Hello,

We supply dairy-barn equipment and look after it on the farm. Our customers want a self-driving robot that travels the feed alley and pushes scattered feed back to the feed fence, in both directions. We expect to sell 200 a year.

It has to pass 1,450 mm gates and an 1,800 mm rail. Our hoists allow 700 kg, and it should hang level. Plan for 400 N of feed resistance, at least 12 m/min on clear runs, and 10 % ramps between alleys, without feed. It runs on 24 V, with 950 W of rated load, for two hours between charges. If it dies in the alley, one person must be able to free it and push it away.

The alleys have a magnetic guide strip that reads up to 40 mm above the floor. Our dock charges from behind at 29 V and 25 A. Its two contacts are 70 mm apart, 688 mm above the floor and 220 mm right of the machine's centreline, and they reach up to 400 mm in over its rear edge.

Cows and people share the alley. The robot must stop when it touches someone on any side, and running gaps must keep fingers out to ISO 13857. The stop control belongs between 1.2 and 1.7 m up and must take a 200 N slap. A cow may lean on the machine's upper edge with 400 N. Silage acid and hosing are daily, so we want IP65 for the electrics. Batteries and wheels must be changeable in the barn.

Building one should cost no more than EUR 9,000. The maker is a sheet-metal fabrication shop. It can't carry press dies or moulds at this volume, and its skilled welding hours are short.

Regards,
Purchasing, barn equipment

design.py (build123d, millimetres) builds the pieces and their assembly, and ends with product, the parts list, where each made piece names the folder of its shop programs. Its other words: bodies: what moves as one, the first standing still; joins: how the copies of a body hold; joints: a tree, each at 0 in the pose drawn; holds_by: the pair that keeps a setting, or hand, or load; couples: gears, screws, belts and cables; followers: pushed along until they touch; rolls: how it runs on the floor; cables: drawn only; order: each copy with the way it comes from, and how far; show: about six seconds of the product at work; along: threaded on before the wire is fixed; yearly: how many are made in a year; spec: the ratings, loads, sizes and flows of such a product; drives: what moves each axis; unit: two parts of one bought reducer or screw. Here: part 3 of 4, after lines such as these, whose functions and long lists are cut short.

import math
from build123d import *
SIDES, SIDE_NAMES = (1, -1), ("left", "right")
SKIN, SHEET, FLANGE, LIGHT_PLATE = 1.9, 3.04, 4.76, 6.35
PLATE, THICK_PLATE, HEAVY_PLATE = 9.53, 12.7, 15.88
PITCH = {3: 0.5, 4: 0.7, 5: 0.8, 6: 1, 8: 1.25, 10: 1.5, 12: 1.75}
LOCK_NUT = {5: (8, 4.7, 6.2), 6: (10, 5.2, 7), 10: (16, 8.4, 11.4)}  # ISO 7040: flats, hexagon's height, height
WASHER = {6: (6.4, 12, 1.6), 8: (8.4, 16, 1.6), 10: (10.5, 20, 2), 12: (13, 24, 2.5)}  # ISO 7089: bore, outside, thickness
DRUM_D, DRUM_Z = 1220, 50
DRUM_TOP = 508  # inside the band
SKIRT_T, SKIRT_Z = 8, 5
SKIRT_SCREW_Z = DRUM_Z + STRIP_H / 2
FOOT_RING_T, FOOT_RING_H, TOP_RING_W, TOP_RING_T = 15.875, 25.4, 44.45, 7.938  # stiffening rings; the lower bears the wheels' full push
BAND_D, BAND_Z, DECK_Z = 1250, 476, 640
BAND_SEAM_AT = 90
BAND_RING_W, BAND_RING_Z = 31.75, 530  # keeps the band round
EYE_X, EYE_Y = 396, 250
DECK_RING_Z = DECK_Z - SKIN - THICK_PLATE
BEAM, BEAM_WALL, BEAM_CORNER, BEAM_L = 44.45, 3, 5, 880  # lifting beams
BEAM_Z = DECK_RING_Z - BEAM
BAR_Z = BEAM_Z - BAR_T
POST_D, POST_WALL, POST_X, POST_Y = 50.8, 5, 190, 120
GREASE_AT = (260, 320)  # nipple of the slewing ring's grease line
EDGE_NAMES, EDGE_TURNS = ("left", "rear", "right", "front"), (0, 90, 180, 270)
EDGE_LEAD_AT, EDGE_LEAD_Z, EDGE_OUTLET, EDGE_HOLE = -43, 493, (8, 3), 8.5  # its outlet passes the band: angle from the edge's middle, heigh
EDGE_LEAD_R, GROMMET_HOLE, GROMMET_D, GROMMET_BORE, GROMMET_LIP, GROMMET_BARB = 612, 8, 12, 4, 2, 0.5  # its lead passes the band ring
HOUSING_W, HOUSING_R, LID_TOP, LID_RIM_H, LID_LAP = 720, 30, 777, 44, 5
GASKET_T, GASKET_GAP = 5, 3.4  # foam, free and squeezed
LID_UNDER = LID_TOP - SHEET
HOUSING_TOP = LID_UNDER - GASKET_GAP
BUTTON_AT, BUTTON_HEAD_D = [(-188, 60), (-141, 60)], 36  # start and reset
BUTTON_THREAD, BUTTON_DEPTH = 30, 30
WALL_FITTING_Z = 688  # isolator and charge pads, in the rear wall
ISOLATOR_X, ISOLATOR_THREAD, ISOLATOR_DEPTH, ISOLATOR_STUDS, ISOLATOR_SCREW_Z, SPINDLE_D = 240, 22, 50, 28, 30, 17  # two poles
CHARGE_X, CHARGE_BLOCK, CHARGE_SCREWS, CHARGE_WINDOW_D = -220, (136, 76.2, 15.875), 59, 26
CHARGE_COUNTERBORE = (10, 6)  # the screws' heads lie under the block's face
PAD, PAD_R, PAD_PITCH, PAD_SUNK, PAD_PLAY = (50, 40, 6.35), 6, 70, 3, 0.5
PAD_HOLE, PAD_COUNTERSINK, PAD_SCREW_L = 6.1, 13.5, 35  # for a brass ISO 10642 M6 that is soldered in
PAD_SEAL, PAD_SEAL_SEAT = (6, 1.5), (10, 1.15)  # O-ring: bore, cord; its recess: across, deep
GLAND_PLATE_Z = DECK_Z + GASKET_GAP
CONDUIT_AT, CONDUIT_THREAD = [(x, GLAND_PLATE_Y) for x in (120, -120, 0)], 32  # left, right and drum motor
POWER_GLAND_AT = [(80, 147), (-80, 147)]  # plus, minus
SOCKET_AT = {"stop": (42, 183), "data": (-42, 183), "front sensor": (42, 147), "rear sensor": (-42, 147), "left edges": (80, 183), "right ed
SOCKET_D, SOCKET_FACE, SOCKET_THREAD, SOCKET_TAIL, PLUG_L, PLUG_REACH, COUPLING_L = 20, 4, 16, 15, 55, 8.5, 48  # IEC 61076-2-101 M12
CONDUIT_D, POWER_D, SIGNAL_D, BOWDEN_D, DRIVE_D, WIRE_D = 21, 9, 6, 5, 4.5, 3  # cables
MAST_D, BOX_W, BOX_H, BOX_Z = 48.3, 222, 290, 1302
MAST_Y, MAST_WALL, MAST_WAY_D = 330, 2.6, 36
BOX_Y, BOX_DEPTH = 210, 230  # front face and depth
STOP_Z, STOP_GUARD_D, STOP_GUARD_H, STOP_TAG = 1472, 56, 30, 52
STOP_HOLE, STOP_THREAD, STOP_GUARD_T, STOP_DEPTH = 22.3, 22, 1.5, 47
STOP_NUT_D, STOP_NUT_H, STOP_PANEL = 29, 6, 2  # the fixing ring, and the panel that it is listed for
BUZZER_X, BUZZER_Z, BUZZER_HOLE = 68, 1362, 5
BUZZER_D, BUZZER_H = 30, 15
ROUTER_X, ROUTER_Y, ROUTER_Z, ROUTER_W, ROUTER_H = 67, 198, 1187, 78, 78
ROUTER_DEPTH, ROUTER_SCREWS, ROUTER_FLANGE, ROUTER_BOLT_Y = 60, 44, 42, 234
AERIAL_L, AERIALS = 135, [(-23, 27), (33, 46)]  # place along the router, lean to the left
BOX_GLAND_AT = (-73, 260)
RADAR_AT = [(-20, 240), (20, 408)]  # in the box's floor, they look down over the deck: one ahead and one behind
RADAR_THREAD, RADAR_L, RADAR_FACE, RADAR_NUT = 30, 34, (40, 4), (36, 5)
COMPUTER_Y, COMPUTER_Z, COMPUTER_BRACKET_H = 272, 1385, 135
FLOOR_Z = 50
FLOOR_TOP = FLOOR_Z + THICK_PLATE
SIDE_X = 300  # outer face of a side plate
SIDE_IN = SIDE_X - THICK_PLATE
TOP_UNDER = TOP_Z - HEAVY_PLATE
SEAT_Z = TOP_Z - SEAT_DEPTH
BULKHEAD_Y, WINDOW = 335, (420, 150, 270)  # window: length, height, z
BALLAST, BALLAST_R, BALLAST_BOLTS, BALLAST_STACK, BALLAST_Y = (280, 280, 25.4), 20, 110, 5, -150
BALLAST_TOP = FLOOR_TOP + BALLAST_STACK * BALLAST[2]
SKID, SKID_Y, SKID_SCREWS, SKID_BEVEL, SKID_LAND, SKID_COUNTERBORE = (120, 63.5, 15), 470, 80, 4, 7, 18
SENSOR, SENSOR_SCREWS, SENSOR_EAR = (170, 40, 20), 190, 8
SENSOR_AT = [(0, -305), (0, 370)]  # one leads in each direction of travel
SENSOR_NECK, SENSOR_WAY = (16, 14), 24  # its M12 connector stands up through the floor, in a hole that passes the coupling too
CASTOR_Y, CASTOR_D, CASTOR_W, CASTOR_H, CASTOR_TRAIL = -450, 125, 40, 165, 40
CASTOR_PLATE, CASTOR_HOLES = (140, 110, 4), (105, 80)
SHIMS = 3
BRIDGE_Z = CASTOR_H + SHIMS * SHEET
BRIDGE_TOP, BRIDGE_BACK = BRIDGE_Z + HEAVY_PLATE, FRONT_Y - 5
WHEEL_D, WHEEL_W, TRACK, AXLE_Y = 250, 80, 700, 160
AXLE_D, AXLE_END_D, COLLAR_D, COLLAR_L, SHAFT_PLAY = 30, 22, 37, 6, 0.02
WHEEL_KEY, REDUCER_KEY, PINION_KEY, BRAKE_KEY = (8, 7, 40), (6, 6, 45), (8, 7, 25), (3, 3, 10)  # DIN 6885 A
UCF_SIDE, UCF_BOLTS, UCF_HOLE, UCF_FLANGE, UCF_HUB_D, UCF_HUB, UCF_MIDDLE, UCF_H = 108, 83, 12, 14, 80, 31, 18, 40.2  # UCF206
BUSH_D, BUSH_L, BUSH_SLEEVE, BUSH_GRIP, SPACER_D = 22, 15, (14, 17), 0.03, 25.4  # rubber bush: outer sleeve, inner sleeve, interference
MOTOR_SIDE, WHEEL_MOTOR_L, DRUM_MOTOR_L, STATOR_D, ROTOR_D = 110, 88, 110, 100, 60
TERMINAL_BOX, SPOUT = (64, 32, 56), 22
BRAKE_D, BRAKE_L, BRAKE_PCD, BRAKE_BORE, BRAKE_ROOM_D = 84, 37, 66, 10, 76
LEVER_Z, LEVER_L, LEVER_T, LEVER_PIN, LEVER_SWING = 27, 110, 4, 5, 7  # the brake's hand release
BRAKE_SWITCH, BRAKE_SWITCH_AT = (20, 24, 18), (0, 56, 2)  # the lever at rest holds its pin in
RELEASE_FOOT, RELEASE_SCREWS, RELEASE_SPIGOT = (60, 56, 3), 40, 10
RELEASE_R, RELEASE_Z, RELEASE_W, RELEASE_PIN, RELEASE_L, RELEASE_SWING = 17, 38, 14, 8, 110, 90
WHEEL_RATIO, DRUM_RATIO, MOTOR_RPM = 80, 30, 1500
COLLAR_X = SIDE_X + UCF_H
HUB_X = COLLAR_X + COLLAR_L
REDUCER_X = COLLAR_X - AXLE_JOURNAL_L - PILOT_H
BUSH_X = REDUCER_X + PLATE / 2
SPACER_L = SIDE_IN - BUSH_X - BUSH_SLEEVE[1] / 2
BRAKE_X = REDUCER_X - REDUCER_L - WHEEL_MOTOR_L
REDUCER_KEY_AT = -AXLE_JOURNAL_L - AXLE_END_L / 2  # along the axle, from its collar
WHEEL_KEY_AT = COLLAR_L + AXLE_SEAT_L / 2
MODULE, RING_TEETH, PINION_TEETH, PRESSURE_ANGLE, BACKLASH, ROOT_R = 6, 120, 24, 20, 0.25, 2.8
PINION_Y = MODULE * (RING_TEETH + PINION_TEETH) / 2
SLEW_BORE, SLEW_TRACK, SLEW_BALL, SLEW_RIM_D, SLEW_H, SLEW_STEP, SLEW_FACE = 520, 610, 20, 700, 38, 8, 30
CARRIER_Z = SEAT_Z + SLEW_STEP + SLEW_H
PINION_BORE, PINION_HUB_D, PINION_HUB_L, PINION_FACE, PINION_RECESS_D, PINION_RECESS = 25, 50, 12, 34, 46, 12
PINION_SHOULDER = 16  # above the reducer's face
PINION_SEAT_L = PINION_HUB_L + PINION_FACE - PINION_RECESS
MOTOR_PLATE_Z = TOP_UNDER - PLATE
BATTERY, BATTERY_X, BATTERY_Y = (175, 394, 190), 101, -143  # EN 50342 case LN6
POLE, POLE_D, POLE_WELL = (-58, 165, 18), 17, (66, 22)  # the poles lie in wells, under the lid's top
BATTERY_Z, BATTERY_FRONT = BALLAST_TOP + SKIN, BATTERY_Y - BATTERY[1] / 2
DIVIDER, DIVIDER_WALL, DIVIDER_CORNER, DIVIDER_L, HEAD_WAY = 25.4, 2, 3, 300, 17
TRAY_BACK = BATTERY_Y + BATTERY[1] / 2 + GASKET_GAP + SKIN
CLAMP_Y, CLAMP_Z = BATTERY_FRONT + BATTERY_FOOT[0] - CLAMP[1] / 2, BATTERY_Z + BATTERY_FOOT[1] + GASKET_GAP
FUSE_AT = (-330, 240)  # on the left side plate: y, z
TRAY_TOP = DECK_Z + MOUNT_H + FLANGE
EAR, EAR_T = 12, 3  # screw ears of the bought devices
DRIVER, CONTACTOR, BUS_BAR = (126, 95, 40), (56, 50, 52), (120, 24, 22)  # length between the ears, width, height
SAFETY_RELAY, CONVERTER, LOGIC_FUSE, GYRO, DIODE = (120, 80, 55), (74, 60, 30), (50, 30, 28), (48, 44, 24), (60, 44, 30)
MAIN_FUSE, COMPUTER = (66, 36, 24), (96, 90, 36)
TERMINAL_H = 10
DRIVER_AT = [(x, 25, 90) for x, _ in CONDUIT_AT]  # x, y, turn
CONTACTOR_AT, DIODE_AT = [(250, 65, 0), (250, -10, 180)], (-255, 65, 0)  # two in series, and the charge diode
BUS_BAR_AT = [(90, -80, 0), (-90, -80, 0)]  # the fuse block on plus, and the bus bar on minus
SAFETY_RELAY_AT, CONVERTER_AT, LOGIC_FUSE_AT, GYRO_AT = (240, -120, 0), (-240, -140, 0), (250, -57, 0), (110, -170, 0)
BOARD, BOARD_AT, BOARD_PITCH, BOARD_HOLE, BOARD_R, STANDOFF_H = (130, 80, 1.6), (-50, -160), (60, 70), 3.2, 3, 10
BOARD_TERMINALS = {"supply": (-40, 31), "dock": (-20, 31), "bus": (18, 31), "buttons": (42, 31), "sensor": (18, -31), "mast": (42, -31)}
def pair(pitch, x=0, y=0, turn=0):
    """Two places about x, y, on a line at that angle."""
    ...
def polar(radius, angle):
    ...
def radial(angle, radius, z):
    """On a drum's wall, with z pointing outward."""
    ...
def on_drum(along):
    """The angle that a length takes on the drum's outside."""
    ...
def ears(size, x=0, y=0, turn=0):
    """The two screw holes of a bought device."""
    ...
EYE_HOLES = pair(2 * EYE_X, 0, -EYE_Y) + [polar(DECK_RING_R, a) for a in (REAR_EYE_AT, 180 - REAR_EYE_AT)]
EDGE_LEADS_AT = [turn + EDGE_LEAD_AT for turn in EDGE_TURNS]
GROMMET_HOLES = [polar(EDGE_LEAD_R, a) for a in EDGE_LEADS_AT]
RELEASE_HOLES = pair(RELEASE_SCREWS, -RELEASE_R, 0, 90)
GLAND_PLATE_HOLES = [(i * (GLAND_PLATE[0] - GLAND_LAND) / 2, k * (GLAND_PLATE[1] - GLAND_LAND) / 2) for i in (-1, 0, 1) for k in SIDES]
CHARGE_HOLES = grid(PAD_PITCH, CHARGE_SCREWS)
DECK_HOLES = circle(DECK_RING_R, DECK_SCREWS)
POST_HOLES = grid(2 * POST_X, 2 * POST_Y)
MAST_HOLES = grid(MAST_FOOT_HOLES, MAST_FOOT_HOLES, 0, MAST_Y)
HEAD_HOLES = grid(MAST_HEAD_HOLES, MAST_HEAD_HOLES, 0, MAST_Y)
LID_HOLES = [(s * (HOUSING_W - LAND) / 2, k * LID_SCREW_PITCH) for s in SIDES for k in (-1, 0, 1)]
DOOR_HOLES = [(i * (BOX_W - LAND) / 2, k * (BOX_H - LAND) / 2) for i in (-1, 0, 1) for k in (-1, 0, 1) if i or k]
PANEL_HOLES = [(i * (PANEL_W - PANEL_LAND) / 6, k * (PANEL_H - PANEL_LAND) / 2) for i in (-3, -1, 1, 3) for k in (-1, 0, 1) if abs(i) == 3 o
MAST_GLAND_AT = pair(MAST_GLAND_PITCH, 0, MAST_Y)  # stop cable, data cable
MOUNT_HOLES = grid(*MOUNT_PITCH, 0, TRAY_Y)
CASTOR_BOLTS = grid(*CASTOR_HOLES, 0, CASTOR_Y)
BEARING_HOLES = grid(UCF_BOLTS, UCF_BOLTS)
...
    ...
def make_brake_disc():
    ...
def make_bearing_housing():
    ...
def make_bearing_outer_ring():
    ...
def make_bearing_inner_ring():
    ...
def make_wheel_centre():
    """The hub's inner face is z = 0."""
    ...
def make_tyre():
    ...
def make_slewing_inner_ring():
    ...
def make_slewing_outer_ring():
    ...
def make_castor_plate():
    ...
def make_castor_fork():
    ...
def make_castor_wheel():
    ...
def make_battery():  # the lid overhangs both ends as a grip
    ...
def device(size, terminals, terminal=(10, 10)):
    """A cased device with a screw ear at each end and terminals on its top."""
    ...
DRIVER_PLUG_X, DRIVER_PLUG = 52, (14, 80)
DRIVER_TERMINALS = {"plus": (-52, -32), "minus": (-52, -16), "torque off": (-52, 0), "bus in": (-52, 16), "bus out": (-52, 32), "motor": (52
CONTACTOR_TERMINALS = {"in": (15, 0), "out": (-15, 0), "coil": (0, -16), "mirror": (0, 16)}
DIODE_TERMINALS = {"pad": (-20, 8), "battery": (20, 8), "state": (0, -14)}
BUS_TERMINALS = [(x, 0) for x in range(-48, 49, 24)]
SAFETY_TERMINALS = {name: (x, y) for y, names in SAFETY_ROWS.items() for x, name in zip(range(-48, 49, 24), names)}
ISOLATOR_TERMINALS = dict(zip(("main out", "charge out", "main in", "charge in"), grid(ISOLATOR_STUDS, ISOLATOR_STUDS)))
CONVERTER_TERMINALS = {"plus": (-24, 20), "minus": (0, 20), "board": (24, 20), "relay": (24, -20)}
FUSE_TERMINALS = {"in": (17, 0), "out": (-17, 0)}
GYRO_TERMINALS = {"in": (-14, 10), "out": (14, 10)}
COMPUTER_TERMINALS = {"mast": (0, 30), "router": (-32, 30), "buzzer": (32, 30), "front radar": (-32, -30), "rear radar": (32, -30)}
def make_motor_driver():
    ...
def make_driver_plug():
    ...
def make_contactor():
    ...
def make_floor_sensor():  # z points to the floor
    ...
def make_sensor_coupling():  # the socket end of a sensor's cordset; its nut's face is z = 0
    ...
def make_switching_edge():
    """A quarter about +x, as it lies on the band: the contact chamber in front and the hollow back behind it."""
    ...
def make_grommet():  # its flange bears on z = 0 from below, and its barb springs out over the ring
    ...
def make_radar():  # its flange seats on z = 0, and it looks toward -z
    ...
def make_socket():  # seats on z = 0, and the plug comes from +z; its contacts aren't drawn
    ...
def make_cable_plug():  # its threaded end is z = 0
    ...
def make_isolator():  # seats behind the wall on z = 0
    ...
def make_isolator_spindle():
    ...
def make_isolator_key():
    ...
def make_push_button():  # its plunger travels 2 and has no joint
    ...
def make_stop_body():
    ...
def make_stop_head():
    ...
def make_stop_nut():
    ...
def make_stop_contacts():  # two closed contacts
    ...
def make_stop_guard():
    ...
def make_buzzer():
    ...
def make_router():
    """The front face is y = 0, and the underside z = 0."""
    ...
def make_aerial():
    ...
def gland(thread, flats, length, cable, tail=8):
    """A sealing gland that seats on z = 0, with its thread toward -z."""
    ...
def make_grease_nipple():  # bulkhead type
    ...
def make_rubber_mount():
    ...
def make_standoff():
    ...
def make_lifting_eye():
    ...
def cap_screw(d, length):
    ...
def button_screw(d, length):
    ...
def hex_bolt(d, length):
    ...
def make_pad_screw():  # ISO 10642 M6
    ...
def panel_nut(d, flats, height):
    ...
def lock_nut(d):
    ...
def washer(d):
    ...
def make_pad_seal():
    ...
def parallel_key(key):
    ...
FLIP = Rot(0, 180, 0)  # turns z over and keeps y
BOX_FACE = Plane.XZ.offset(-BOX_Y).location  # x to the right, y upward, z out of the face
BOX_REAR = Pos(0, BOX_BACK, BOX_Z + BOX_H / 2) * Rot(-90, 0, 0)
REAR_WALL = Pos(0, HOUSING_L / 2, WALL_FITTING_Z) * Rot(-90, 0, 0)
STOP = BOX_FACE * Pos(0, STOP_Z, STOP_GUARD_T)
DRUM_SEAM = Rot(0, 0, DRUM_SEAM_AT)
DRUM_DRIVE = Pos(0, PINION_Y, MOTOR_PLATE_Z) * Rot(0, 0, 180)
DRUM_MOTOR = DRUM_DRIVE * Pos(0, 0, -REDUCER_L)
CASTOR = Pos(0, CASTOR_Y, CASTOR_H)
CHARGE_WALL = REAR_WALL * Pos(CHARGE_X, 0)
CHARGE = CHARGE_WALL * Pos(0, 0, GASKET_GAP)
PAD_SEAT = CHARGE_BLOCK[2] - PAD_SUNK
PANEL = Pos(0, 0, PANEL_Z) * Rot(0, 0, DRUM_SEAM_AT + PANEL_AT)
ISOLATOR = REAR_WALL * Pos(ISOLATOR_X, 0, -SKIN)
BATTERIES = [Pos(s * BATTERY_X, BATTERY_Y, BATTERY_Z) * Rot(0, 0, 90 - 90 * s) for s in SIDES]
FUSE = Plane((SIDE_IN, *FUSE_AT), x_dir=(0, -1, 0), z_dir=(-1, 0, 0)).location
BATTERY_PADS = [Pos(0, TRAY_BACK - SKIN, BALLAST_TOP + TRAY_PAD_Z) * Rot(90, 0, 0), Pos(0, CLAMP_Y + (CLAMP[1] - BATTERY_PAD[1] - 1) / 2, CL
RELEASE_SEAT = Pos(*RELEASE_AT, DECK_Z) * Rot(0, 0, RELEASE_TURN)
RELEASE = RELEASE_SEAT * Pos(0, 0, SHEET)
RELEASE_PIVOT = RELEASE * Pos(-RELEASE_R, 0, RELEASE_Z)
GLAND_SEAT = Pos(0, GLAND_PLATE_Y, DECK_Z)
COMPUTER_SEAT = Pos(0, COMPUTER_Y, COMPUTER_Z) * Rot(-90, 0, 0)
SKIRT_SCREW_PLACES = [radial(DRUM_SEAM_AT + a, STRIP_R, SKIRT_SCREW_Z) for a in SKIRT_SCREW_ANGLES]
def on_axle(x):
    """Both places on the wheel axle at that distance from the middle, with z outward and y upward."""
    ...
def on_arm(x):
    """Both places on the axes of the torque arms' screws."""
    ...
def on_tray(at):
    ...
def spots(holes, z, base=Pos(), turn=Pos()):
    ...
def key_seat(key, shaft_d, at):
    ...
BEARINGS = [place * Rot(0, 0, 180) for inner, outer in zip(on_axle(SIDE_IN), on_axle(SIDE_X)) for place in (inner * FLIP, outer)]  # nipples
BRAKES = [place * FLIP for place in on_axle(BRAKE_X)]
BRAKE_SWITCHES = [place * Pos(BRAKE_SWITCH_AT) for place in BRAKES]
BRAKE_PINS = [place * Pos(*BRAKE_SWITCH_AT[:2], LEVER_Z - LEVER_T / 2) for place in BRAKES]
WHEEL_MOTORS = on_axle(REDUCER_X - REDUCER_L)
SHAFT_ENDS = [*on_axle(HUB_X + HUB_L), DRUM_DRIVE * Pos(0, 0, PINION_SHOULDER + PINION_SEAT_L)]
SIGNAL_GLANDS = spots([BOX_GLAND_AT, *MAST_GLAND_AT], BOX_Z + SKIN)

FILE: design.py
POWER_GLANDS, CONDUIT_GLANDS, SOCKETS = [spots(places, GLAND_PLATE_Z, turn=FLIP) for places in (POWER_GLAND_AT, CONDUIT_AT, SOCKET_AT.values())]
PLUGS = {name: place * Pos(0, 0, SOCKET_FACE - PLUG_REACH) for name, place in zip(SOCKET_AT, SOCKETS)}
CABLE_PLUGS, EDGE_PLUGS = [[place for name, place in PLUGS.items() if name.endswith("edges") == wired] for wired in (False, True)]
COUPLINGS = spots(SENSOR_AT, FLOOR_Z + SENSOR_NECK[1])

BEHIND_SKIN, BEHIND_SHEET = Pos(0, 0, -SKIN) * FLIP, Pos(0, 0, -SHEET) * FLIP
TOP_RING_TOP = CARRIER_Z + PLATE + TOP_RING_T


def placed(places, piece):
    return [place * piece for place in places]


if __name__ == "__main__":
    assembly = Compound(children=[
        *placed([Plane.YZ.offset(x).location for x in (SIDE_IN, -SIDE_X)], make_side_plate()),  # Side plate
        Plane.XZ.offset(-BULKHEAD_Y - PLATE).location * make_bulkhead(),  # Bulkhead-1
        Pos(0, 0, BRIDGE_Z) * make_castor_bridge(),  # Castor bridge-1
        Pos(0, 0, FLOOR_Z) * make_front_floor(),  # Front floor-1
        Pos(0, 0, FLOOR_Z) * make_rear_floor(),  # Rear floor-1
        Pos(0, 0, TOP_UNDER) * make_top_plate(),  # Top plate-1
        Pos(0, SKID_Y, FLOOR_Z) * FLIP * make_skid(),  # Skid-1
        *placed(spots(SKID_HOLES, FLOOR_Z - SKID_LAND, turn=FLIP), washer(8)),  # Skid washer
        *placed(spots(SKID_HOLES, FLOOR_Z - SKID_LAND - WASHER[8][2], turn=FLIP), button_screw(8, 20)),  # Skid screw
        *placed(spots(SENSOR_AT, FLOOR_Z, turn=FLIP), make_floor_sensor()),  # Floor sensor
        *placed(spots(SENSOR_HOLES[0] + SENSOR_HOLES[1], FLOOR_Z - SENSOR_EAR, turn=FLIP), cap_screw(6, 16)),  # Sensor screw
        *placed(COUPLINGS, make_sensor_coupling()),  # Sensor coupling
        *placed([CASTOR * Pos(0, 0, k * SHEET) for k in range(SHIMS)], make_castor_shim()),  # Castor shim
        CASTOR * make_castor_plate(),  # Castor plate-1
        CASTOR * make_castor_fork(),  # Castor fork-1
        Pos(0, CASTOR_Y + CASTOR_TRAIL, CASTOR_D / 2) * Rot(0, 90, 0) * make_castor_wheel(),  # Castor wheel-1
        *placed(spots(CASTOR_BOLTS, CASTOR_H - CASTOR_PLATE[2], turn=FLIP), cap_screw(10, 25)),  # Castor screw
        *placed([Pos(0, BALLAST_Y, FLOOR_TOP + k * BALLAST[2]) for k in range(BALLAST_STACK)], make_ballast_plate()),  # Ballast plate
        *placed(spots(BALLAST_HOLES, BATTERY_Z), cap_screw(10, 140)),  # Ballast screw

        *placed(BEARINGS, make_bearing_housing()),  # Bearing housing
        *placed(BEARINGS, make_bearing_outer_ring()),  # Bearing outer ring
        *placed(BEARINGS, make_bearing_inner_ring()),  # Bearing inner ring
        *placed([p for base in on_axle(SIDE_X) for p in spots(BEARING_HOLES, UCF_FLANGE, base)], cap_screw(10, 55)),  # Bearing screw
        *placed([p for base in on_axle(SIDE_IN) for p in spots(BEARING_HOLES, -UCF_FLANGE, base, FLIP)], lock_nut(10)),  # Bearing nut
        *placed(on_axle(REDUCER_X), make_torque_arm()),  # Torque arm
        *placed(on_arm(BUSH_X), make_arm_bush()),  # Arm bush
        *placed(on_arm(SIDE_IN - SPACER_L), make_arm_spacer()),  # Arm spacer
        *placed(on_arm(SIDE_X), washer(10)),  # Arm washer
        *placed(on_arm(SIDE_X + WASHER[10][2]), cap_screw(10, 80)),  # Arm screw
        *placed([place * FLIP for place in on_arm(BUSH_X - BUSH_SLEEVE[1] / 2)], lock_nut(10)),  # Arm nut
        *placed(on_axle(REDUCER_X), reducer_case(WHEEL_REDUCER_HOLES)),  # Wheel reducer case
        *placed(on_axle(REDUCER_X), make_wheel_reducer_output()),  # Wheel reducer output
        *placed(WHEEL_MOTORS, motor_housing(WHEEL_MOTOR_L, brake=True)),  # Wheel motor housing
        *placed(WHEEL_MOTORS, motor_stator(WHEEL_MOTOR_L)),  # Wheel motor stator
        *placed(WHEEL_MOTORS, motor_rotor(WHEEL_MOTOR_L, brake=True)),  # Wheel motor rotor
        *placed(on_axle(BRAKE_X + 6), make_encoder()),  # Wheel encoder
        *placed([place * key_seat(BRAKE_KEY, BRAKE_BORE, -12) for place in on_axle(BRAKE_X)], parallel_key(BRAKE_KEY)),  # Brake key
        *placed(BRAKES, make_brake_body()),  # Brake body
        *placed(BRAKES, make_brake_armature()),  # Brake armature
        *placed(BRAKES, make_brake_disc()),  # Brake disc
        *placed([place * Pos(0, 0, LEVER_Z) for place in BRAKES], make_brake_lever()),  # Brake lever
        *placed(BRAKE_SWITCHES, make_brake_switch()),  # Brake switch
        *placed(BRAKE_PINS, make_brake_switch_pin()),  # Brake switch pin
        *placed([p for base in BRAKES for p in spots(BRAKE_HOLES, BRAKE_L, base)], cap_screw(4, 45)),  # Brake screw
        *placed(on_axle(COLLAR_X), make_stub_axle()),  # Stub axle
        *placed([place * key_seat(REDUCER_KEY, AXLE_END_D, REDUCER_KEY_AT) for place in on_axle(COLLAR_X)], parallel_key(REDUCER_KEY)),  # Reducer key
        *placed([place * key_seat(WHEEL_KEY, AXLE_D, WHEEL_KEY_AT) for place in on_axle(COLLAR_X)], parallel_key(WHEEL_KEY)),  # Wheel key
        *placed(on_axle(HUB_X), make_wheel_centre()),  # Wheel centre
        *placed(on_axle(TRACK / 2), make_tyre()),  # Tyre
        *placed(SHAFT_ENDS, make_end_washer()),  # End washer
        *placed([place * Pos(0, 0, FLANGE) for place in SHAFT_ENDS], hex_bolt(10, 25)),  # End bolt

        DRUM_DRIVE * reducer_case(DRUM_REDUCER_HOLES),  # Drum reducer case-1
        DRUM_DRIVE * make_drum_reducer_output(),  # Drum reducer output-1
        DRUM_MOTOR * motor_housing(DRUM_MOTOR_L, brake=False),  # Drum motor housing-1
        DRUM_MOTOR * motor_stator(DRUM_MOTOR_L),  # Drum motor stator-1
        DRUM_MOTOR * motor_rotor(DRUM_MOTOR_L, brake=False),  # Drum motor rotor-1
        DRUM_MOTOR * Pos(0, 0, 6 - DRUM_MOTOR_L) * make_encoder(),  # Drum encoder-1
        Pos(0, PINION_Y, MOTOR_PLATE_Z) * make_motor_plate(),  # Motor plate-1
        *placed(spots(MOTOR_PLATE_HOLES, MOTOR_PLATE_Z, turn=FLIP), washer(10)),  # Motor plate washer
        *placed(spots(MOTOR_PLATE_HOLES, MOTOR_PLATE_Z - WASHER[10][2], turn=FLIP), cap_screw(10, 25)),  # Motor plate screw
        *placed([p for base in on_axle(REDUCER_X) for p in spots(WHEEL_REDUCER_HOLES, PLATE, base)] + spots(DRUM_REDUCER_HOLES, PLATE, DRUM_DRIVE), cap_screw(8, 20)),  # Reducer screw
        DRUM_DRIVE * key_seat(PINION_KEY, PINION_BORE, PINION_SHOULDER + PINION_SEAT_L / 2) * parallel_key(PINION_KEY),  # Pinion key-1
        DRUM_DRIVE * Pos(0, 0, PINION_SHOULDER) * Rot(0, 0, 90) * make_pinion(),  # Pinion-1
        Pos(0, 0, SEAT_Z) * make_slewing_inner_ring(),  # Slewing inner ring-1
        Pos(0, 0, SEAT_Z) * make_slewing_outer_ring(),  # Slewing outer ring-1
        *placed(spots(SLEW_INNER_HOLES, SEAT_Z + SLEW_H), cap_screw(12, 50)),  # Ring screw
        Pos(0, 0, CARRIER_Z) * make_carrier(),  # Carrier-1
        *placed(spots(SLEW_OUTER_HOLES, CARRIER_Z + PLATE), cap_screw(12, 30)),  # Carrier screw
        DRUM_SEAM * Pos(0, 0, DRUM_Z) * make_drum_shell(),  # Drum shell-1
        Pos(0, 0, CARRIER_Z + PLATE) * make_drum_top_ring(),  # Drum top ring-1
        DRUM_SEAM * Pos(0, 0, SKIRT_SCREW_Z - FOOT_RING_H / 2) * make_drum_foot_ring(),  # Drum foot ring-1
        *placed(spots(SPOKE_HOLES, TOP_RING_TOP), washer(8)),  # Drum washer
        *placed(spots(SPOKE_HOLES, TOP_RING_TOP + WASHER[8][2]), cap_screw(8, 20)),  # Drum screw
        PANEL * make_panel_frame(),  # Panel frame-1
        PANEL * make_service_panel(),  # Service panel-1
        *placed([PANEL * radial(on_drum(along), DRUM_D / 2, z) for along, z in PANEL_HOLES], button_screw(6, 8)),  # Panel screw
        DRUM_SEAM * Pos(0, 0, SKIRT_Z) * make_skirt(),  # Skirt-1
        DRUM_SEAM * Pos(0, 0, DRUM_Z) * make_clamp_strip(),  # Clamp strip-1
        *placed(SKIRT_SCREW_PLACES, button_screw(6, 20)),  # Skirt screw

        Pos(0, TRAY_BACK, BALLAST_TOP) * Rot(0, 0, 180) * make_battery_tray(),  # Battery tray-1
        Pos(0, BALLAST_Y, BATTERY_Z + DIVIDER / 2) * Rot(0, 0, 90) * make_battery_divider(),  # Battery divider-1
        *placed(BATTERIES, make_battery()),  # Battery
        *placed(BATTERY_PADS, make_battery_pad()),  # Battery pad
        *placed(spots(TIE_HOLES, BRIDGE_TOP), make_tie_sleeve()),  # Tie sleeve
        Pos(0, CLAMP_Y, CLAMP_Z) * make_battery_clamp(),  # Battery clamp-1
        *placed(spots(TIE_HOLES, CLAMP_Z + LIGHT_PLATE), washer(10)),  # Tie washer
        *placed(spots(TIE_HOLES, CLAMP_Z + LIGHT_PLATE + WASHER[10][2]), cap_screw(10, 45)),  # Tie screw
        FUSE * device(MAIN_FUSE, FUSE_TERMINALS.values(), (16, 16)),  # Main fuse-1

        *placed(spots(POST_HOLES, SEAT_Z), make_deck_post()),  # Deck post
        *placed(spots(pair(2 * POST_X), BAR_Z), make_post_bar()),  # Post bar
        *placed(spots(pair(2 * EYE_Y, turn=90), BEAM_Z + BEAM / 2), make_lifting_beam()),  # Lifting beam
        Pos(0, 0, DECK_RING_Z) * make_deck_ring(),  # Deck ring-1
        Pos(0, 0, DECK_RING_Z) * make_mast_pad(),  # Mast pad-1
        *placed(spots(POST_HOLES, BEAM_Z), washer(12)),  # Post washer
        *placed(spots(POST_HOLES, BEAM_Z + WASHER[12][2]), cap_screw(12, 160)),  # Post screw
        Pos(0, 0, DECK_Z - SKIN) * make_deck(),  # Deck-1
        Pos(0, 0, BAND_Z) * Rot(0, 0, BAND_SEAM_AT) * make_band(),  # Band-1
        Pos(0, 0, BAND_RING_Z) * make_band_ring(),  # Band ring-1
        *placed(spots(GROMMET_HOLES, BAND_RING_Z), make_grommet()),  # Grommet
        Pos(0, 0, BAND_Z) * Rot(0, 0, BAND_SEAM_AT) * make_guard_ring(),  # Guard ring-1
        Pos(0, 0, BAND_Z) * Rot(0, 0, BAND_SEAM_AT) * make_guard_lining(),  # Guard lining-1
        *placed([Pos(0, 0, BAND_Z) * Rot(0, 0, turn) for turn in EDGE_TURNS], make_switching_edge()),  # Switching edge
        Pos(0, 0, BAND_Z) * Rot(0, 0, BAND_SEAM_AT) * make_hoop(),  # Hoop-1
        *placed(spots(DECK_HOLES, DECK_Z), button_screw(8, 16)),  # Deck screw
        *placed(spots(EYE_HOLES, DECK_Z), make_lifting_eye()),  # Lifting eye
        RELEASE_SEAT * make_release_guard(),  # Release guard-1
        RELEASE * make_release_base(),  # Release base-1
        RELEASE_PIVOT * make_release_handle(),  # Release handle-1
        *placed(spots(RELEASE_HOLES, RELEASE_FOOT[2], RELEASE), button_screw(6, 20)),  # Release screw
        *placed(spots(RELEASE_HOLES, 0, RELEASE_SEAT, BEHIND_SKIN), lock_nut(6)),  # Release nut
        Pos(*GREASE_AT, DECK_Z) * make_grease_nipple(),  # Grease nipple-1
        Pos(*GREASE_AT, DECK_Z) * BEHIND_SKIN * panel_nut(10, 14, 4),  # Nipple nut-1
        Pos(0, 0, DECK_Z) * make_housing_wall(),  # Housing wall-1
        REAR_WALL * Pos(ISOLATOR_X, 0) * make_lock_lug(),  # Lock lug-1
        Pos(0, 0, DECK_Z + WALL_H) * make_housing_flange(),  # Housing flange-1
        *placed(spots(LID_HOLES, HOUSING_TOP) + spots(DOOR_HOLES, FLANGE, BOX_REAR) + spots(GLAND_PLATE_HOLES, 0, GLAND_SEAT) + spots(CHARGE_HOLES, 0, CHARGE_WALL), make_cover_boss()),  # Cover boss
        Pos(0, 0, HOUSING_TOP) * make_lid_gasket(),  # Lid gasket-1
        Pos(0, 0, LID_UNDER) * make_lid_top(),  # Lid top-1
        Pos(0, 0, LID_TOP - LID_RIM_H) * make_lid_rim(),  # Lid rim-1
        *placed(spots(LID_HOLES, LID_TOP), button_screw(5, 10)),  # Lid screw
        *placed(spots(BUTTON_AT, LID_TOP), make_push_button()),  # Push button
        *placed(spots(BUTTON_AT, LID_UNDER, turn=FLIP), panel_nut(BUTTON_THREAD, 34, 4)),  # Button nut
        GLAND_SEAT * make_gland_gasket(),  # Gland gasket-1
        Pos(0, 0, GLAND_PLATE_Z) * make_gland_plate(),  # Gland plate-1
        *placed(spots(GLAND_PLATE_HOLES, GASKET_GAP + SHEET, GLAND_SEAT), button_screw(5, 10)),  # Gland plate screw
        *placed(SOCKETS, make_socket()),  # Socket
        *placed([place * BEHIND_SHEET for place in SOCKETS], panel_nut(SOCKET_THREAD, 19, 3)),  # Socket nut
        *placed(CABLE_PLUGS, make_cable_plug()),  # Cable plug
        *placed(EDGE_PLUGS, make_cable_plug()),  # Edge plug
        *placed(CONDUIT_GLANDS, gland(CONDUIT_THREAD, 36, 35, CONDUIT_D, 10)),  # Conduit gland
        *placed([place * BEHIND_SHEET for place in CONDUIT_GLANDS], panel_nut(CONDUIT_THREAD, 41, 6)),  # Conduit nut
        *placed(POWER_GLANDS, gland(16, 20, 24, POWER_D)),  # Power gland
        *placed([place * BEHIND_SHEET for place in POWER_GLANDS], panel_nut(16, 19, 2.8)),  # Power gland nut
        *placed(SIGNAL_GLANDS, gland(12, 15, 20, SIGNAL_D)),  # Signal gland
        *placed([place * BEHIND_SKIN for place in SIGNAL_GLANDS], panel_nut(12, 15, 2.8)),  # Signal gland nut
        ISOLATOR * make_isolator(),  # Isolator-1
        ISOLATOR * Pos(0, 0, SKIN) * panel_nut(ISOLATOR_THREAD, 28, 5),  # Isolator nut-1
        ISOLATOR * make_isolator_spindle(),  # Isolator spindle-1
        ISOLATOR * make_isolator_key(),  # Isolator key-1
        ISOLATOR * Pos(0, 0, ISOLATOR_SCREW_Z) * cap_screw(4, 30),  # Isolator screw-1
        CHARGE_WALL * make_block_gasket(),  # Block gasket-1
        CHARGE * make_charge_block(),  # Charge block-1
        *placed(spots(pair(PAD_PITCH), PAD_SEAT - PAD_SEAL_SEAT[1] / 2, CHARGE), make_pad_seal()),  # Pad seal
        *placed(spots(pair(PAD_PITCH), PAD_SEAT, CHARGE), make_charge_pad()),  # Charge pad
        *placed(spots(pair(PAD_PITCH), PAD_SEAT + PAD[2], CHARGE), make_pad_screw()),  # Pad screw
        *placed(spots(pair(PAD_PITCH), 0, CHARGE, FLIP), washer(6)),  # Pad washer
        *placed(spots(pair(PAD_PITCH), -WASHER[6][2], CHARGE, FLIP), panel_nut(6, *LOCK_NUT[6][:2])),  # Pad nut
        *placed(spots(pair(PAD_PITCH), -WASHER[6][2] - LOCK_NUT[6][1], CHARGE, FLIP), lock_nut(6)),  # Lug nut
        *placed(spots(CHARGE_HOLES, CHARGE_BLOCK[2] - CHARGE_COUNTERBORE[1], CHARGE), cap_screw(5, 16)),  # Block screw

        *placed(spots(MOUNT_HOLES, DECK_Z), make_rubber_mount()),  # Rubber mount
        *placed(spots(MOUNT_HOLES, DECK_Z, turn=BEHIND_SKIN), lock_nut(6)),  # Mount nut
        Pos(0, 0, TRAY_TOP - FLANGE) * make_electrical_tray(),  # Electrical tray-1
        *placed(spots(MOUNT_HOLES, TRAY_TOP), lock_nut(6)),  # Tray nut
        *placed(map(on_tray, DRIVER_AT), make_motor_driver()),  # Motor driver
        *placed([p for at in DRIVER_AT for p in spots(pair(2 * DRIVER_PLUG_X), DRIVER[2], on_tray(at))], make_driver_plug()),  # Driver plug
        *placed(map(on_tray, CONTACTOR_AT), make_contactor()),  # Contactor
        on_tray(DIODE_AT) * device(DIODE, DIODE_TERMINALS.values()),  # Charge diode-1
        on_tray(BUS_BAR_AT[0]) * device(BUS_BAR, BUS_TERMINALS, (18, 16)),  # Fuse block-1
        on_tray(BUS_BAR_AT[1]) * device(BUS_BAR, BUS_TERMINALS, (14, 14)),  # Bus bar-1
        on_tray(SAFETY_RELAY_AT) * device(SAFETY_RELAY, SAFETY_TERMINALS.values(), (18, 12)),  # Safety relay-1
        on_tray(CONVERTER_AT) * device(CONVERTER, CONVERTER_TERMINALS.values()),  # Converter-1
        on_tray(LOGIC_FUSE_AT) * device(LOGIC_FUSE, FUSE_TERMINALS.values()),  # Logic fuse-1
        on_tray(GYRO_AT) * device(GYRO, GYRO_TERMINALS.values()),  # Inertial sensor-1
        *placed(spots(DEVICE_HOLES, TRAY_TOP + EAR_T) + spots(ears(MAIN_FUSE), EAR_T, FUSE) + spots(ears(COMPUTER), EAR_T, COMPUTER_SEAT), cap_screw(4, 8)),  # Device screw
        *placed(spots(STANDOFF_HOLES, TRAY_TOP), make_standoff()),  # Standoff
        Pos(*BOARD_AT, TRAY_TOP + STANDOFF_H) * make_controller_board(),  # Controller board-1
        *placed(spots(STANDOFF_HOLES, TRAY_TOP + STANDOFF_H + BOARD[2]), cap_screw(3, 6)),  # Board screw

        Pos(0, MAST_Y, DECK_Z) * make_mast_foot(),  # Mast foot-1
        Pos(0, MAST_Y, DECK_Z + PLATE) * make_mast(),  # Mast-1
        Pos(0, MAST_Y, BOX_Z - FLANGE) * make_mast_head(),  # Mast head-1
        *placed(spots(MAST_HOLES, DECK_Z + PLATE), cap_screw(10, 25)),  # Mast screw
        Pos(0, BOX_Y, BOX_Z + BOX_H / 2) * Rot(-90, 0, 0) * make_box_shell(),  # Box shell-1
        *placed([Plane.YZ.offset(x).location * Pos(BOX_Y, BOX_Z + BOX_H / 2) for x in (BOX_W / 2 - SKIN, -BOX_W / 2)], make_box_side()),  # Box side
        Pos(0, 0, BOX_Z + SKIN) * make_box_floor_plate(),  # Box floor plate-1
        BOX_REAR * make_box_frame(),  # Box frame-1
        BOX_REAR * Pos(0, 0, FLANGE) * make_box_gasket(),  # Box gasket-1
        BOX_REAR * Pos(0, 0, FLANGE + GASKET_GAP) * make_box_door(),  # Box door-1
        *placed(spots(DOOR_HOLES, FLANGE + GASKET_GAP + SHEET, BOX_REAR), button_screw(5, 10)),  # Door screw
        Pos(0, COMPUTER_Y - FLANGE, BOX_FLOOR_TOP) * make_computer_bracket(),  # Computer bracket-1
        *placed(spots(HEAD_HOLES, BOX_Z - FLANGE, turn=FLIP), button_screw(6, 25)),  # Head screw
        *placed(spots(HEAD_HOLES, BOX_FLOOR_TOP + FLANGE), lock_nut(6)),  # Head nut
        COMPUTER_SEAT * device(COMPUTER, COMPUTER_TERMINALS.values(), (16, 14)),  # Computer-1
        BOX_FACE * Pos(0, STOP_Z) * make_stop_guard(),  # Stop guard-1

        STOP * make_stop_body(),  # Stop body-1
        STOP * make_stop_head(),  # Stop head-1
        STOP * Pos(0, 0, STOP_PANEL - STOP_GUARD_T - SKIN) * make_stop_nut(),  # Stop nut-1
        STOP * make_stop_contacts(),  # Stop contacts-1
        BOX_FACE * Pos(BUZZER_X, BUZZER_Z) * BEHIND_SKIN * make_buzzer(),  # Buzzer-1
        *placed(spots(RADAR_AT, BOX_Z), make_radar()),  # Radar
        *placed(spots(RADAR_AT, BOX_FLOOR_TOP), panel_nut(RADAR_THREAD, *RADAR_NUT)),  # Radar nut
        Pos(ROUTER_X, HANGER_HEEL, BOX_Z) * Rot(180, 0, 0) * make_router_hanger(),  # Router hanger-1
        *placed(spots(ROUTER_BOLTS, BOX_Z - FLANGE, turn=FLIP), button_screw(5, 20)),  # Hanger screw
        *placed(spots(ROUTER_BOLTS, BOX_FLOOR_TOP), lock_nut(5)),  # Hanger nut
        Pos(ROUTER_X, ROUTER_Y, ROUTER_Z) * make_router(),  # Router-1
        *placed([Pos(ROUTER_X + x, ROUTER_Y + 6, ROUTER_Z + ROUTER_H + 2) * Rot(0, -lean, 0) for x, lean in AERIALS], make_aerial()),  # Aerial
        *placed([Pos(x, HANGER_HEEL, z) * Rot(-90, 0, 0) for x, z in pair(ROUTER_SCREWS, ROUTER_X, ROUTER_Z + ROUTER_H / 2)], button_screw(4, 12)),  # Router screw
    ])


# ---------------------------------------------------------------- cables
# Each lead ends in a lug or a plug and is tied down along its run; lugs and ties aren't drawn
# The charge leads' lugs lie between the pad nuts and the lug nuts.
def point(place, x=0, y=0, z=0):
    return (place * Pos(x, y, z)).position


def terminal(at, size, spot):
    """The top of a terminal on a device of the tray."""
    return point(on_tray(at), *spot, size[2] + TERMINAL_H)


def driver(k, name):
    return terminal(DRIVER_AT[k], DRIVER, DRIVER_TERMINALS[name])


def contactor(k, name):
    return terminal(CONTACTOR_AT[k], CONTACTOR, CONTACTOR_TERMINALS[name])


def bus(k, number):
    return terminal(BUS_BAR_AT[k], BUS_BAR, BUS_TERMINALS[number])


def safety(name):
    return terminal(SAFETY_RELAY_AT, SAFETY_RELAY, SAFETY_TERMINALS[name])


def converter(name):
    return terminal(CONVERTER_AT, CONVERTER, CONVERTER_TERMINALS[name])


def diode(name):
    return terminal(DIODE_AT, DIODE, DIODE_TERMINALS[name])


def socket(name):
    """Where its leads leave, in the housing."""
    return Vector(*SOCKET_AT[name], GLAND_PLATE_Z + SOCKET_TAIL)


def plug(name):
    return point(PLUGS[name], 0, 0, PLUG_L)


def isolator(name):
    return point(ISOLATOR, *ISOLATOR_TERMINALS[name], -ISOLATOR_DEPTH)


def off_stud(name, reach):
    """That far in front of a stud of the isolator."""
    return isolator(name) - Vector(0, reach)


def logic_fuse(name):
    return terminal(LOGIC_FUSE_AT, LOGIC_FUSE, FUSE_TERMINALS[name])


def gyro(name):
    return terminal(GYRO_AT, GYRO, GYRO_TERMINALS[name])


def board(name):
    return point(Pos(*BOARD_AT, TRAY_TOP + STANDOFF_H + BOARD[2]), *BOARD_TERMINALS[name])


def computer(name):
    return point(COMPUTER_SEAT, *COMPUTER_TERMINALS[name], COMPUTER[2] + TERMINAL_H)


def pole(k, end):
    return point(BATTERIES[k], POLE[0], end * POLE[1], BATTERY[2] - POLE_WELL[1] + POLE[2])


def main_fuse(name):
    return point(FUSE, *FUSE_TERMINALS[name], MAIN_FUSE[2] + TERMINAL_H)


def spout(motor, length):
    return point(motor, 0, MOTOR_SIDE / 2 + TERMINAL_BOX[1] + SPOUT, -length / 2)


def level(spot, z):
    return Vector(*tuple(spot)[:2], z)


def cable(d, colour, *corners, bend=3.4):
    """A cable along straight runs, with each corner bent to so many diameters."""
    corners = [Vector(c) for c in corners]
    ways = [(b - a).normalized() for a, b in zip(corners, corners[1:])]
    marks = [(corners[0], ways[0])]
    for corner, before, after in zip(corners[1:], ways, ways[1:]):
        reach = bend * d * math.tan(math.radians(before.get_angle(after)) / 2)
        marks += [(corner - before * reach, before), (corner + after * reach, after)]
    marks.append((corners[-1], ways[-1]))
    return {"d": d, "finish": f"{colour} rubber", "through": [["chassis", [round(v, 2) for v in at], [round(v, 4) for v in way]] for at, way in marks]}


def jumper(d, colour, start, end, z, *by):
    """A lead that rises from one terminal to height z, runs by the given places and drops to another."""
    return cable(d, colour, start, level(start, z), *[level(p, z) for p in by], level(end, z), end)


def release_cable():
    """The sheath bears on the left brake's lever and the wire pulls the right one's, so both open together."""
    start = point(RELEASE, 0, 0, RELEASE_Z - 7)
    left, right = [point(place, 0, LEVER_L, LEVER_Z) for place in BRAKES]
    run = cable(BOWDEN_D, "black", start, level(start, 525), (70, 200, 525), (70, AXLE_Y, 400), (70, AXLE_Y, left.Z), left, bend=8)
    (_, *handle), *sheath, (_, at, way) = run["through"]
    return {**run, "through": [["release handle", *handle], *sheath, ["left release", at, way], ["right release", [round(v, 2) for v in right], way]]}


def edge_socket(angle):
    return "left edges" if polar(1, angle)[0] > 0 else "right edges"


def edge_lead(angle):
    """From a switching edge up through the band ring, and along a post bar to the plug that it shares with its neighbour."""
    side, end = [math.copysign(1, v) for v in polar(1, angle)]
    outlet, climb = BAND_D / 2 - EDGE_OUTLET[1], (BAND_D + DRUM_D) / 4
    rise = [(outlet, EDGE_LEAD_Z), (climb, EDGE_LEAD_Z + outlet - climb), (climb, DRUM_TOP + 4), (EDGE_LEAD_R, BAND_RING_Z - 7), (EDGE_LEAD_R, EDGE_RUN[2])]
    last = plug(edge_socket(angle)) - Vector(side * end * WIRE_D, 0)
    x, y = side * EDGE_RUN[0], EDGE_RUN[1] + end * WIRE_D
    run = [(x, end * EYE_Y), (x, y), (last.X, y), last]
    return cable(WIRE_D, "yellow", *[(*polar(r, angle), z) for r, z in rise], *[level(p, EDGE_RUN[2]) for p in run], last)


LOW, MIDDLE, HIGH = 730, 742, 757  # heights of the harness in the housing
SLACK_Z, LEAD_Z, SENSOR_RUN_Z = 545, 410, 140  # loops under the deck frame, and leads over the batteries and over the floor
EDGE_RUN = (230, 215, 555)  # where the edges' leads turn from the post bars along the rear beam
GLAND_TOP = GLAND_PLATE_Z + 10
pad_plus, pad_minus = [point(CHARGE, s * PAD_PITCH / 2, 0, PAD_SEAT + PAD[2] - PAD_SCREW_L) for s in (-1, 1)]
start_button, reset_button = [Vector(x, y, LID_TOP - BUTTON_DEPTH) for x, y in BUTTON_AT]
plus_gland, minus_gland = POWER_GLAND_AT
front_sensor, rear_sensor = [point(place, 0, 0, COUPLING_L) for place in COUPLINGS]
front_radar, rear_radar = [Vector(*at, BOX_Z + RADAR_L) for at in RADAR_AT]
spouts = [spout(place, WHEEL_MOTOR_L) for place in WHEEL_MOTORS] + [spout(DRUM_MOTOR, DRUM_MOTOR_L)]
coil, terminal_box = polar(BRAKE_D / 2, 55), (TERMINAL_BOX[2] - WHEEL_MOTOR_L) / 2  # on a brake: where its lead leaves, and the face of its motor's terminal box
stop_contacts = point(STOP, 5, 0, -STOP_DEPTH)
buzzer = Vector(BUZZER_X, BOX_Y + SKIN + BUZZER_H, BUZZER_Z)
router = Vector(ROUTER_X - ROUTER_W / 2, ROUTER_Y + 30, ROUTER_Z + 62)

POWER_CABLES = [
    # The link's loop lets one battery slide out until its rear pole is in reach
    jumper(POWER_D, "black", pole(0, 1), pole(1, -1), LEAD_Z, (pole(0, 1).X, -240), (pole(1, -1).X, -240)),
    cable(POWER_D, "red", pole(0, -1), level(pole(0, -1), LEAD_Z), (215, main_fuse("in").Y, LEAD_Z), (215, main_fuse("in").Y, FUSE_AT[1]), main_fuse("in")),
    cable(POWER_D, "red", main_fuse("out"), (215, main_fuse("out").Y, FUSE_AT[1]), (215, -200, 330), (215, 90, 330), (plus_gland[0], 90, 380), level(plus_gland, 480), level(plus_gland, 690),
          (160, 125, 690), off_stud("main in", 70), isolator("main in")),
    cable(POWER_D, "black", pole(1, 1), level(pole(1, 1), LEAD_Z), (-215, pole(1, 1).Y, LEAD_Z), (-215, -200, 330), (-215, 90, 330), (minus_gland[0], 90, 380), level(minus_gland, 480), level(minus_gland, HIGH),
          (-55, 100, HIGH), level(bus(1, 4), HIGH), bus(1, 4)),
    cable(POWER_D, "red", isolator("main out"), off_stud("main out", 70), level(off_stud("main out", 70), HIGH), level(contactor(0, "in"), HIGH), contactor(0, "in")),
    jumper(POWER_D, "red", contactor(0, "out"), contactor(1, "in"), HIGH),
    jumper(POWER_D, "red", contactor(1, "out"), bus(0, 4), HIGH),
    *[jumper(DRIVE_D, "red", bus(0, n), driver(k, "plus"), MIDDLE) for k, n in ((0, 3), (2, 1), (1, 0))],
    *[jumper(DRIVE_D, "black", bus(1, n), driver(k, "minus"), LOW) for k, n in ((1, 1), (2, 2), (0, 3))],
    cable(SIGNAL_D, "red", pad_plus, (pad_plus.X, 170, WALL_FITTING_Z), (pad_plus.X, 170, HIGH), level(diode("pad"), HIGH), diode("pad")),
    cable(SIGNAL_D, "black", pad_minus, (pad_minus.X, 150, WALL_FITTING_Z), (pad_minus.X, 120, 714), (pad_minus.X, -50, 714), level(bus(1, 0), 714), bus(1, 0)),
    # The charge lead has the isolator's second pole, and lands on the batteries' side of the first
    cable(SIGNAL_D, "red", diode("battery"), level(diode("battery"), HIGH), (-225, 125, HIGH), (180, 125, HIGH), level(off_stud("charge in", 50), HIGH), off_stud("charge in", 50), isolator("charge in")),
    cable(SIGNAL_D, "red", isolator("charge out"), off_stud("charge out", 22), off_stud("main in", 22), isolator("main in"), bend=3.2),
    jumper(SIGNAL_D, "red", contactor(0, "in"), logic_fuse("in"), HIGH, (295, 5)),
]
MOTOR_CABLES = [
    # The conduits bow forward, so that the gland plate can be lifted
    *[cable(CONDUIT_D, "black", spouts[k], level(spouts[k], 310), (x, 70, 440), (x, y, 560), (x, y, GLAND_PLATE_Z)) for k, (x, y) in enumerate(CONDUIT_AT[:2])],
    cable(CONDUIT_D, "black", spouts[2], (0, 225, spouts[2].Z), (0, 85, 430), level(CONDUIT_AT[2], 560), level(CONDUIT_AT[2], GLAND_PLATE_Z)),
    *[jumper(7, "orange", (x, y - 4, GLAND_TOP), driver(k, "motor"), MIDDLE) for k, (x, y) in enumerate(CONDUIT_AT)],
    *[jumper(DRIVE_D, "green", (x + 4, y + 4, GLAND_TOP), driver(k, "encoder"), LOW) for k, (x, y) in enumerate(CONDUIT_AT)],
    *[jumper(WIRE_D, "black", driver(k, "brake"), safety(f"{side} brake"), MIDDLE, (190, 20)) for k, side in enumerate(SIDE_NAMES)],
    *[jumper(DRIVE_D, "black", safety(f"{side} brake"), (x - 4, y + 4, GLAND_TOP), MIDDLE, (180, 110)) for side, (x, y) in zip(SIDE_NAMES, CONDUIT_AT)],
    *[cable(DRIVE_D, "black", point(b, *coil, 18), point(b, coil[0], 72, 18), point(b, coil[0], 72, terminal_box)) for b in BRAKES],
    *[cable(WIRE_D, "yellow", point(place, 0, 7), point(place, 0, 7, terminal_box - BRAKE_SWITCH_AT[2])) for place in BRAKE_SWITCHES],
    *[jumper(WIRE_D, "yellow", safety(f"{side} release"), (x + 5.5, y - 0.5, GLAND_TOP), MIDDLE, (195, 115)) for side, (x, y) in zip(SIDE_NAMES, CONDUIT_AT)],
    *[jumper(DRIVE_D, "green", driver(k, "encoder"), safety(f"{side} speed"), MIDDLE, (180, 0)) for k, side in enumerate(SIDE_NAMES)],
]
LOGIC_CABLES = [
    jumper(WIRE_D, "red", logic_fuse("out"), converter("plus"), LOW, (170, -57), (-200, -57)),
    jumper(WIRE_D, "black", bus(1, 0), converter("minus"), LOW),
    jumper(DRIVE_D, "grey", converter("board"), board("supply"), LOW),
    jumper(DRIVE_D, "grey", converter("relay"), safety("supply"), MIDDLE, (-180, -208), (170, -208)),
    jumper(DRIVE_D, "yellow", safety("first"), contactor(0, "coil"), MIDDLE, (300, 10)),
    jumper(DRIVE_D, "yellow", safety("second"), contactor(1, "coil"), MIDDLE),
    jumper(WIRE_D, "blue", safety("status"), board("buttons"), MIDDLE),
    jumper(WIRE_D, "blue", board("dock"), diode("state"), MIDDLE, (-200, -105)),
    jumper(WIRE_D, "yellow", safety("feedback"), contactor(1, "mirror"), MIDDLE, (310, -60)),
    jumper(WIRE_D, "yellow", contactor(1, "mirror"), contactor(0, "mirror"), MIDDLE, (205, 25)),
    jumper(WIRE_D, "yellow", safety("wheels off"), driver(0, "torque off"), MIDDLE),
    jumper(WIRE_D, "yellow", driver(0, "torque off"), driver(1, "torque off"), LOW, (0, -52)),
    jumper(WIRE_D, "yellow", safety("drum off"), driver(2, "torque off"), MIDDLE),
    *[jumper(WIRE_D, "yellow", socket(edge_socket(a)), safety(f"{name} edge"), MIDDLE, (60, 90), (60, -50)) for name, a in zip(EDGE_NAMES, EDGE_LEADS_AT)],
    *map(edge_lead, EDGE_LEADS_AT),
    jumper(DRIVE_D, "yellow", socket("stop"), safety("stop"), HIGH, (180, 150)),
    cable(WIRE_D, "blue", start_button, level(start_button, 722), (start_button.X, -100, 722), level(board("buttons"), 722), board("buttons")),
    cable(WIRE_D, "blue", reset_button, level(reset_button, 722), (-55, 0, 722), (-55, -100, 736), level(safety("reset"), 750), safety("reset")),
    jumper(DRIVE_D, "violet", board("bus"), gyro("in"), LOW),
    jumper(DRIVE_D, "violet", gyro("out"), safety("bus"), MIDDLE),
    jumper(DRIVE_D, "violet", safety("bus"), driver(0, "bus in"), MIDDLE),
    jumper(DRIVE_D, "violet", driver(0, "bus out"), driver(2, "bus in"), LOW),
    jumper(DRIVE_D, "violet", driver(2, "bus out"), driver(1, "bus in"), LOW),
    jumper(DRIVE_D, "violet", driver(1, "bus out"), socket("rear sensor"), LOW),
    jumper(DRIVE_D, "violet", board("sensor"), socket("front sensor"), HIGH, (55, -190), (55, 100)),
    jumper(DRIVE_D, "violet", board("mast"), socket("data"), HIGH),
    # The floor sensors' cordsets unplug at both ends
    cable(SIGNAL_D, "violet", front_sensor, level(front_sensor, SENSOR_RUN_Z), (200, front_sensor.Y, SENSOR_RUN_Z), (200, -240, 290), (200, 75, 290), (42, 75, 290), level(plug("front sensor"), 500), plug("front sensor")),
    cable(SIGNAL_D, "violet", rear_sensor, level(rear_sensor, SENSOR_RUN_Z), (-120, rear_sensor.Y, SENSOR_RUN_Z), (-120, rear_sensor.Y, WINDOW[2]), (-120, 300, WINDOW[2]), level(plug("rear sensor"), 390), plug("rear sensor")),
]
MAST_CABLES = [
    cable(SIGNAL_D, "yellow", plug("stop"), level(plug("stop"), SLACK_Z), level(MAST_GLAND_AT[0], SLACK_Z), level(MAST_GLAND_AT[0], STOP_Z), stop_contacts),
    cable(SIGNAL_D, "violet", plug("data"), level(plug("data"), SLACK_Z), level(MAST_GLAND_AT[1], SLACK_Z), level(MAST_GLAND_AT[1], 1405), (0, 390, 1405), (0, 390, computer("mast").Z), computer("mast")),
    cable(SIGNAL_D, "black", router, (-25, router.Y + 10, router.Z), (*BOX_GLAND_AT, 1278), (*BOX_GLAND_AT, 1355), (-80, 370, 1355), (computer("router").X, 370, 1355), computer("router")),
    cable(WIRE_D, "black", buzzer, (BUZZER_X + 12, 260, BUZZER_Z), (BUZZER_X + 12, 350, BUZZER_Z), (computer("buzzer").X, 350, computer("buzzer").Z), computer("buzzer")),
    cable(SIGNAL_D, "violet", front_radar, *[level(p, computer("front radar").Z) for p in (front_radar, (-85, front_radar.Y), (-85, 360), (computer("front radar").X, 360))], computer("front radar")),
    cable(SIGNAL_D, "violet", rear_radar, *[level(p, computer("rear radar").Z) for p in (rear_radar, (computer("rear radar").X, 360))], computer("rear radar")),
]
GREASE_LINE = cable(SIGNAL_D, "white", (*GREASE_AT, DECK_Z - 12), level(GREASE_AT, SLACK_Z), (100, 170, SLACK_Z), (100, 170, SEAT_Z + 23), (*polar(SLEW_BORE / 2, 60), SEAT_Z + 23))


# ---------------------------------------------------------------- product
def copies(name, count, first=1):
    return [f"{name}-{k}" for k in range(first, first + count)]


def made(material, finish, *names):
    return {name: {"folder": name.lower().replace(" ", "_"), "material": material, "finish": finish} for name in names}


def unit(name, **parts):
    """The parts of one bought unit: material, finish, grams and threads of each."""
    return {part.replace("_", " "): {"bought": name, "material": material, "finish": finish, "grams": grams, **({"threads": threads[0]} if threads else {})} for part, (material, finish, grams, *threads) in parts.items()}


def thread(d, z0, z1, holes=((0, 0),), male=False, pitch=None):
    return [{"male": male, "d": d, "pitch": pitch or PITCH[d], "from": [x, y, z0], "to": [x, y, z1]} for x, y in holes]


def standard(finish, **parts):
    material = {BRUSHED: {"material": STAINLESS}, "brass": {"material": "brass"}}.get(finish, {})
    return {part.replace("_", " "): {"bought": name, "finish": finish, **material} for part, name in parts.items()}


def put(names, way=(0, 0, 1), travel=60):
    return {"put": [names] if isinstance(names, str) else list(names), "from": list(way), "travel": travel}


def first(*names):
    return {"put": list(names)}


def group(name, *steps):
    return {"group": name, "steps": list(steps)}


def welds(piece, *others):
    return [[piece, other, "weld"] for other in others]


STEEL, STAINLESS = "mild steel S235", "stainless steel 304"
BRUSHED, POWDER, ZINC, BRIGHT = "stainless steel", "#3c4a57 paint", "zinc steel", "bright steel"
BELOW, FRONT, BEHIND = (0, 0, -1), (0, -1, 0), (0, 1, 0)
WHEEL_GEARMOTOR = "planetary gearbox 80:1 with hollow shaft and brushless motor 24 V 250 W 1500 rpm, encoder, plug, IP65"
DRUM_GEARMOTOR = "planetary gearbox 30:1 with brushless motor 24 V 400 W 1500 rpm, encoder, plug, IP65"
DRIVE_PARTS = ("reducer case", "reducer output", "motor housing", "motor stator", "motor rotor", "encoder")
BEARING_PARTS = ("Bearing housing", "Bearing outer ring", "Bearing inner ring")
CHASSIS_PLATES = ("Bulkhead-1", "Castor bridge-1", "Front floor-1", "Rear floor-1", "Top plate-1")
BOSSES = iter(copies("Cover boss", len(LID_HOLES + DOOR_HOLES + GLAND_PLATE_HOLES + CHARGE_HOLES)))
LID_BOSSES, DOOR_BOSSES, DECK_BOSSES, WALL_BOSSES = [[next(BOSSES) for _ in holes] for holes in (LID_HOLES, DOOR_HOLES, GLAND_PLATE_HOLES, CHARGE_HOLES)]
EDGES = copies("Switching edge", len(EDGE_TURNS))
MOTOR_SPEED = MOTOR_RPM * 360 / 60  # degrees a second
GEAR_RATIO = RING_TEETH / PINION_TEETH


def wheel_body(k):
    names = ("Stub axle", "Reducer key", "Wheel key", "Wheel centre", "Tyre", "End washer", "End bolt", "Wheel reducer output")
    return [f"{name}-{k}" for name in names] + copies("Bearing inner ring", 2, 2 * k - 1)


def wheel_steps(k):
    """The gearmotor is lifted into the open bay, and the axle follows from outside. The bearings' nuts are tightened with the axle in and set square, and the arm's nut last."""
    s = SIDES[k - 1]
    side, out, inward = SIDE_NAMES[k - 1], (s, 0, 0), (-s, 0, 0)
    return [
        put([f"{part}-{2 * k - 1}" for part in BEARING_PARTS], inward), put([f"{part}-{2 * k}" for part in BEARING_PARTS], out),
        put(copies("Bearing screw", 4, 4 * k - 3), out, 80), put(copies("Bearing nut", 4, 4 * k - 3), inward, 30),
        group(f"{side} arm", first(f"Torque arm-{k}"), put(f"Arm bush-{k}", out)),
        group(f"{side} drive", first(*[f"Wheel {part}-{k}" for part in DRIVE_PARTS]), put(f"Brake key-{k}", travel=10),
              put([f"Brake {part}-{k}" for part in ("body", "armature", "disc", "lever", "switch", "switch pin")], inward), put(copies("Brake screw", 3, 3 * k - 2), inward),
              put(f"@{side} arm", out), put(copies("Reducer screw", 4, 4 * k - 3), out)),
        {"put": [f"@{side} drive"], "path": [[-12 * s, 0, 0], [0, 0, -270]]},
        group(f"{side} axle", first(f"Stub axle-{k}"), put([f"Reducer key-{k}", f"Wheel key-{k}"], travel=15)),
        put(f"@{side} axle", out, 170), put(f"Arm spacer-{k}"), put(f"Arm washer-{k}", out), put(f"Arm screw-{k}", out, 100), put(f"Arm nut-{k}", inward, 30),
        put([f"Wheel centre-{k}", f"Tyre-{k}"], out, 110), put(f"End washer-{k}", out), put(f"End bolt-{k}", out),
    ]


product = {
    "name": "Barn feed pushing robot",
    "yearly": 200,
    "pieces": {
        **made(STEEL, POWDER, "Side plate", "Bulkhead", "Castor bridge", "Front floor", "Rear floor", "Top plate", "Carrier", "Deck post", "Post bar", "Lifting beam", "Deck ring", "Mast pad",
               "Torque arm", "Motor plate"),
        **made(STEEL, "black paint", "Ballast plate", "Router hanger"),
        **made(STAINLESS, BRUSHED, "Drum shell", "Drum top ring", "Drum foot ring", "Service panel", "Panel frame", "Clamp strip", "Deck", "Band", "Hoop", "Guard ring", "Housing wall", "Housing flange", "Lid top", "Lid rim", "Mast", "Mast foot", "Mast head",
               "Box shell", "Box side", "Box floor plate", "Box frame", "Box door", "Cover boss", "Computer bracket", "Castor shim", "Battery tray", "Battery divider", "Battery clamp", "Tie sleeve", "End washer",
               "Band ring", "Release guard", "Gland plate", "Guard lining", "Lock lug"),
        **made("rubber", "black rubber", "Skirt"),
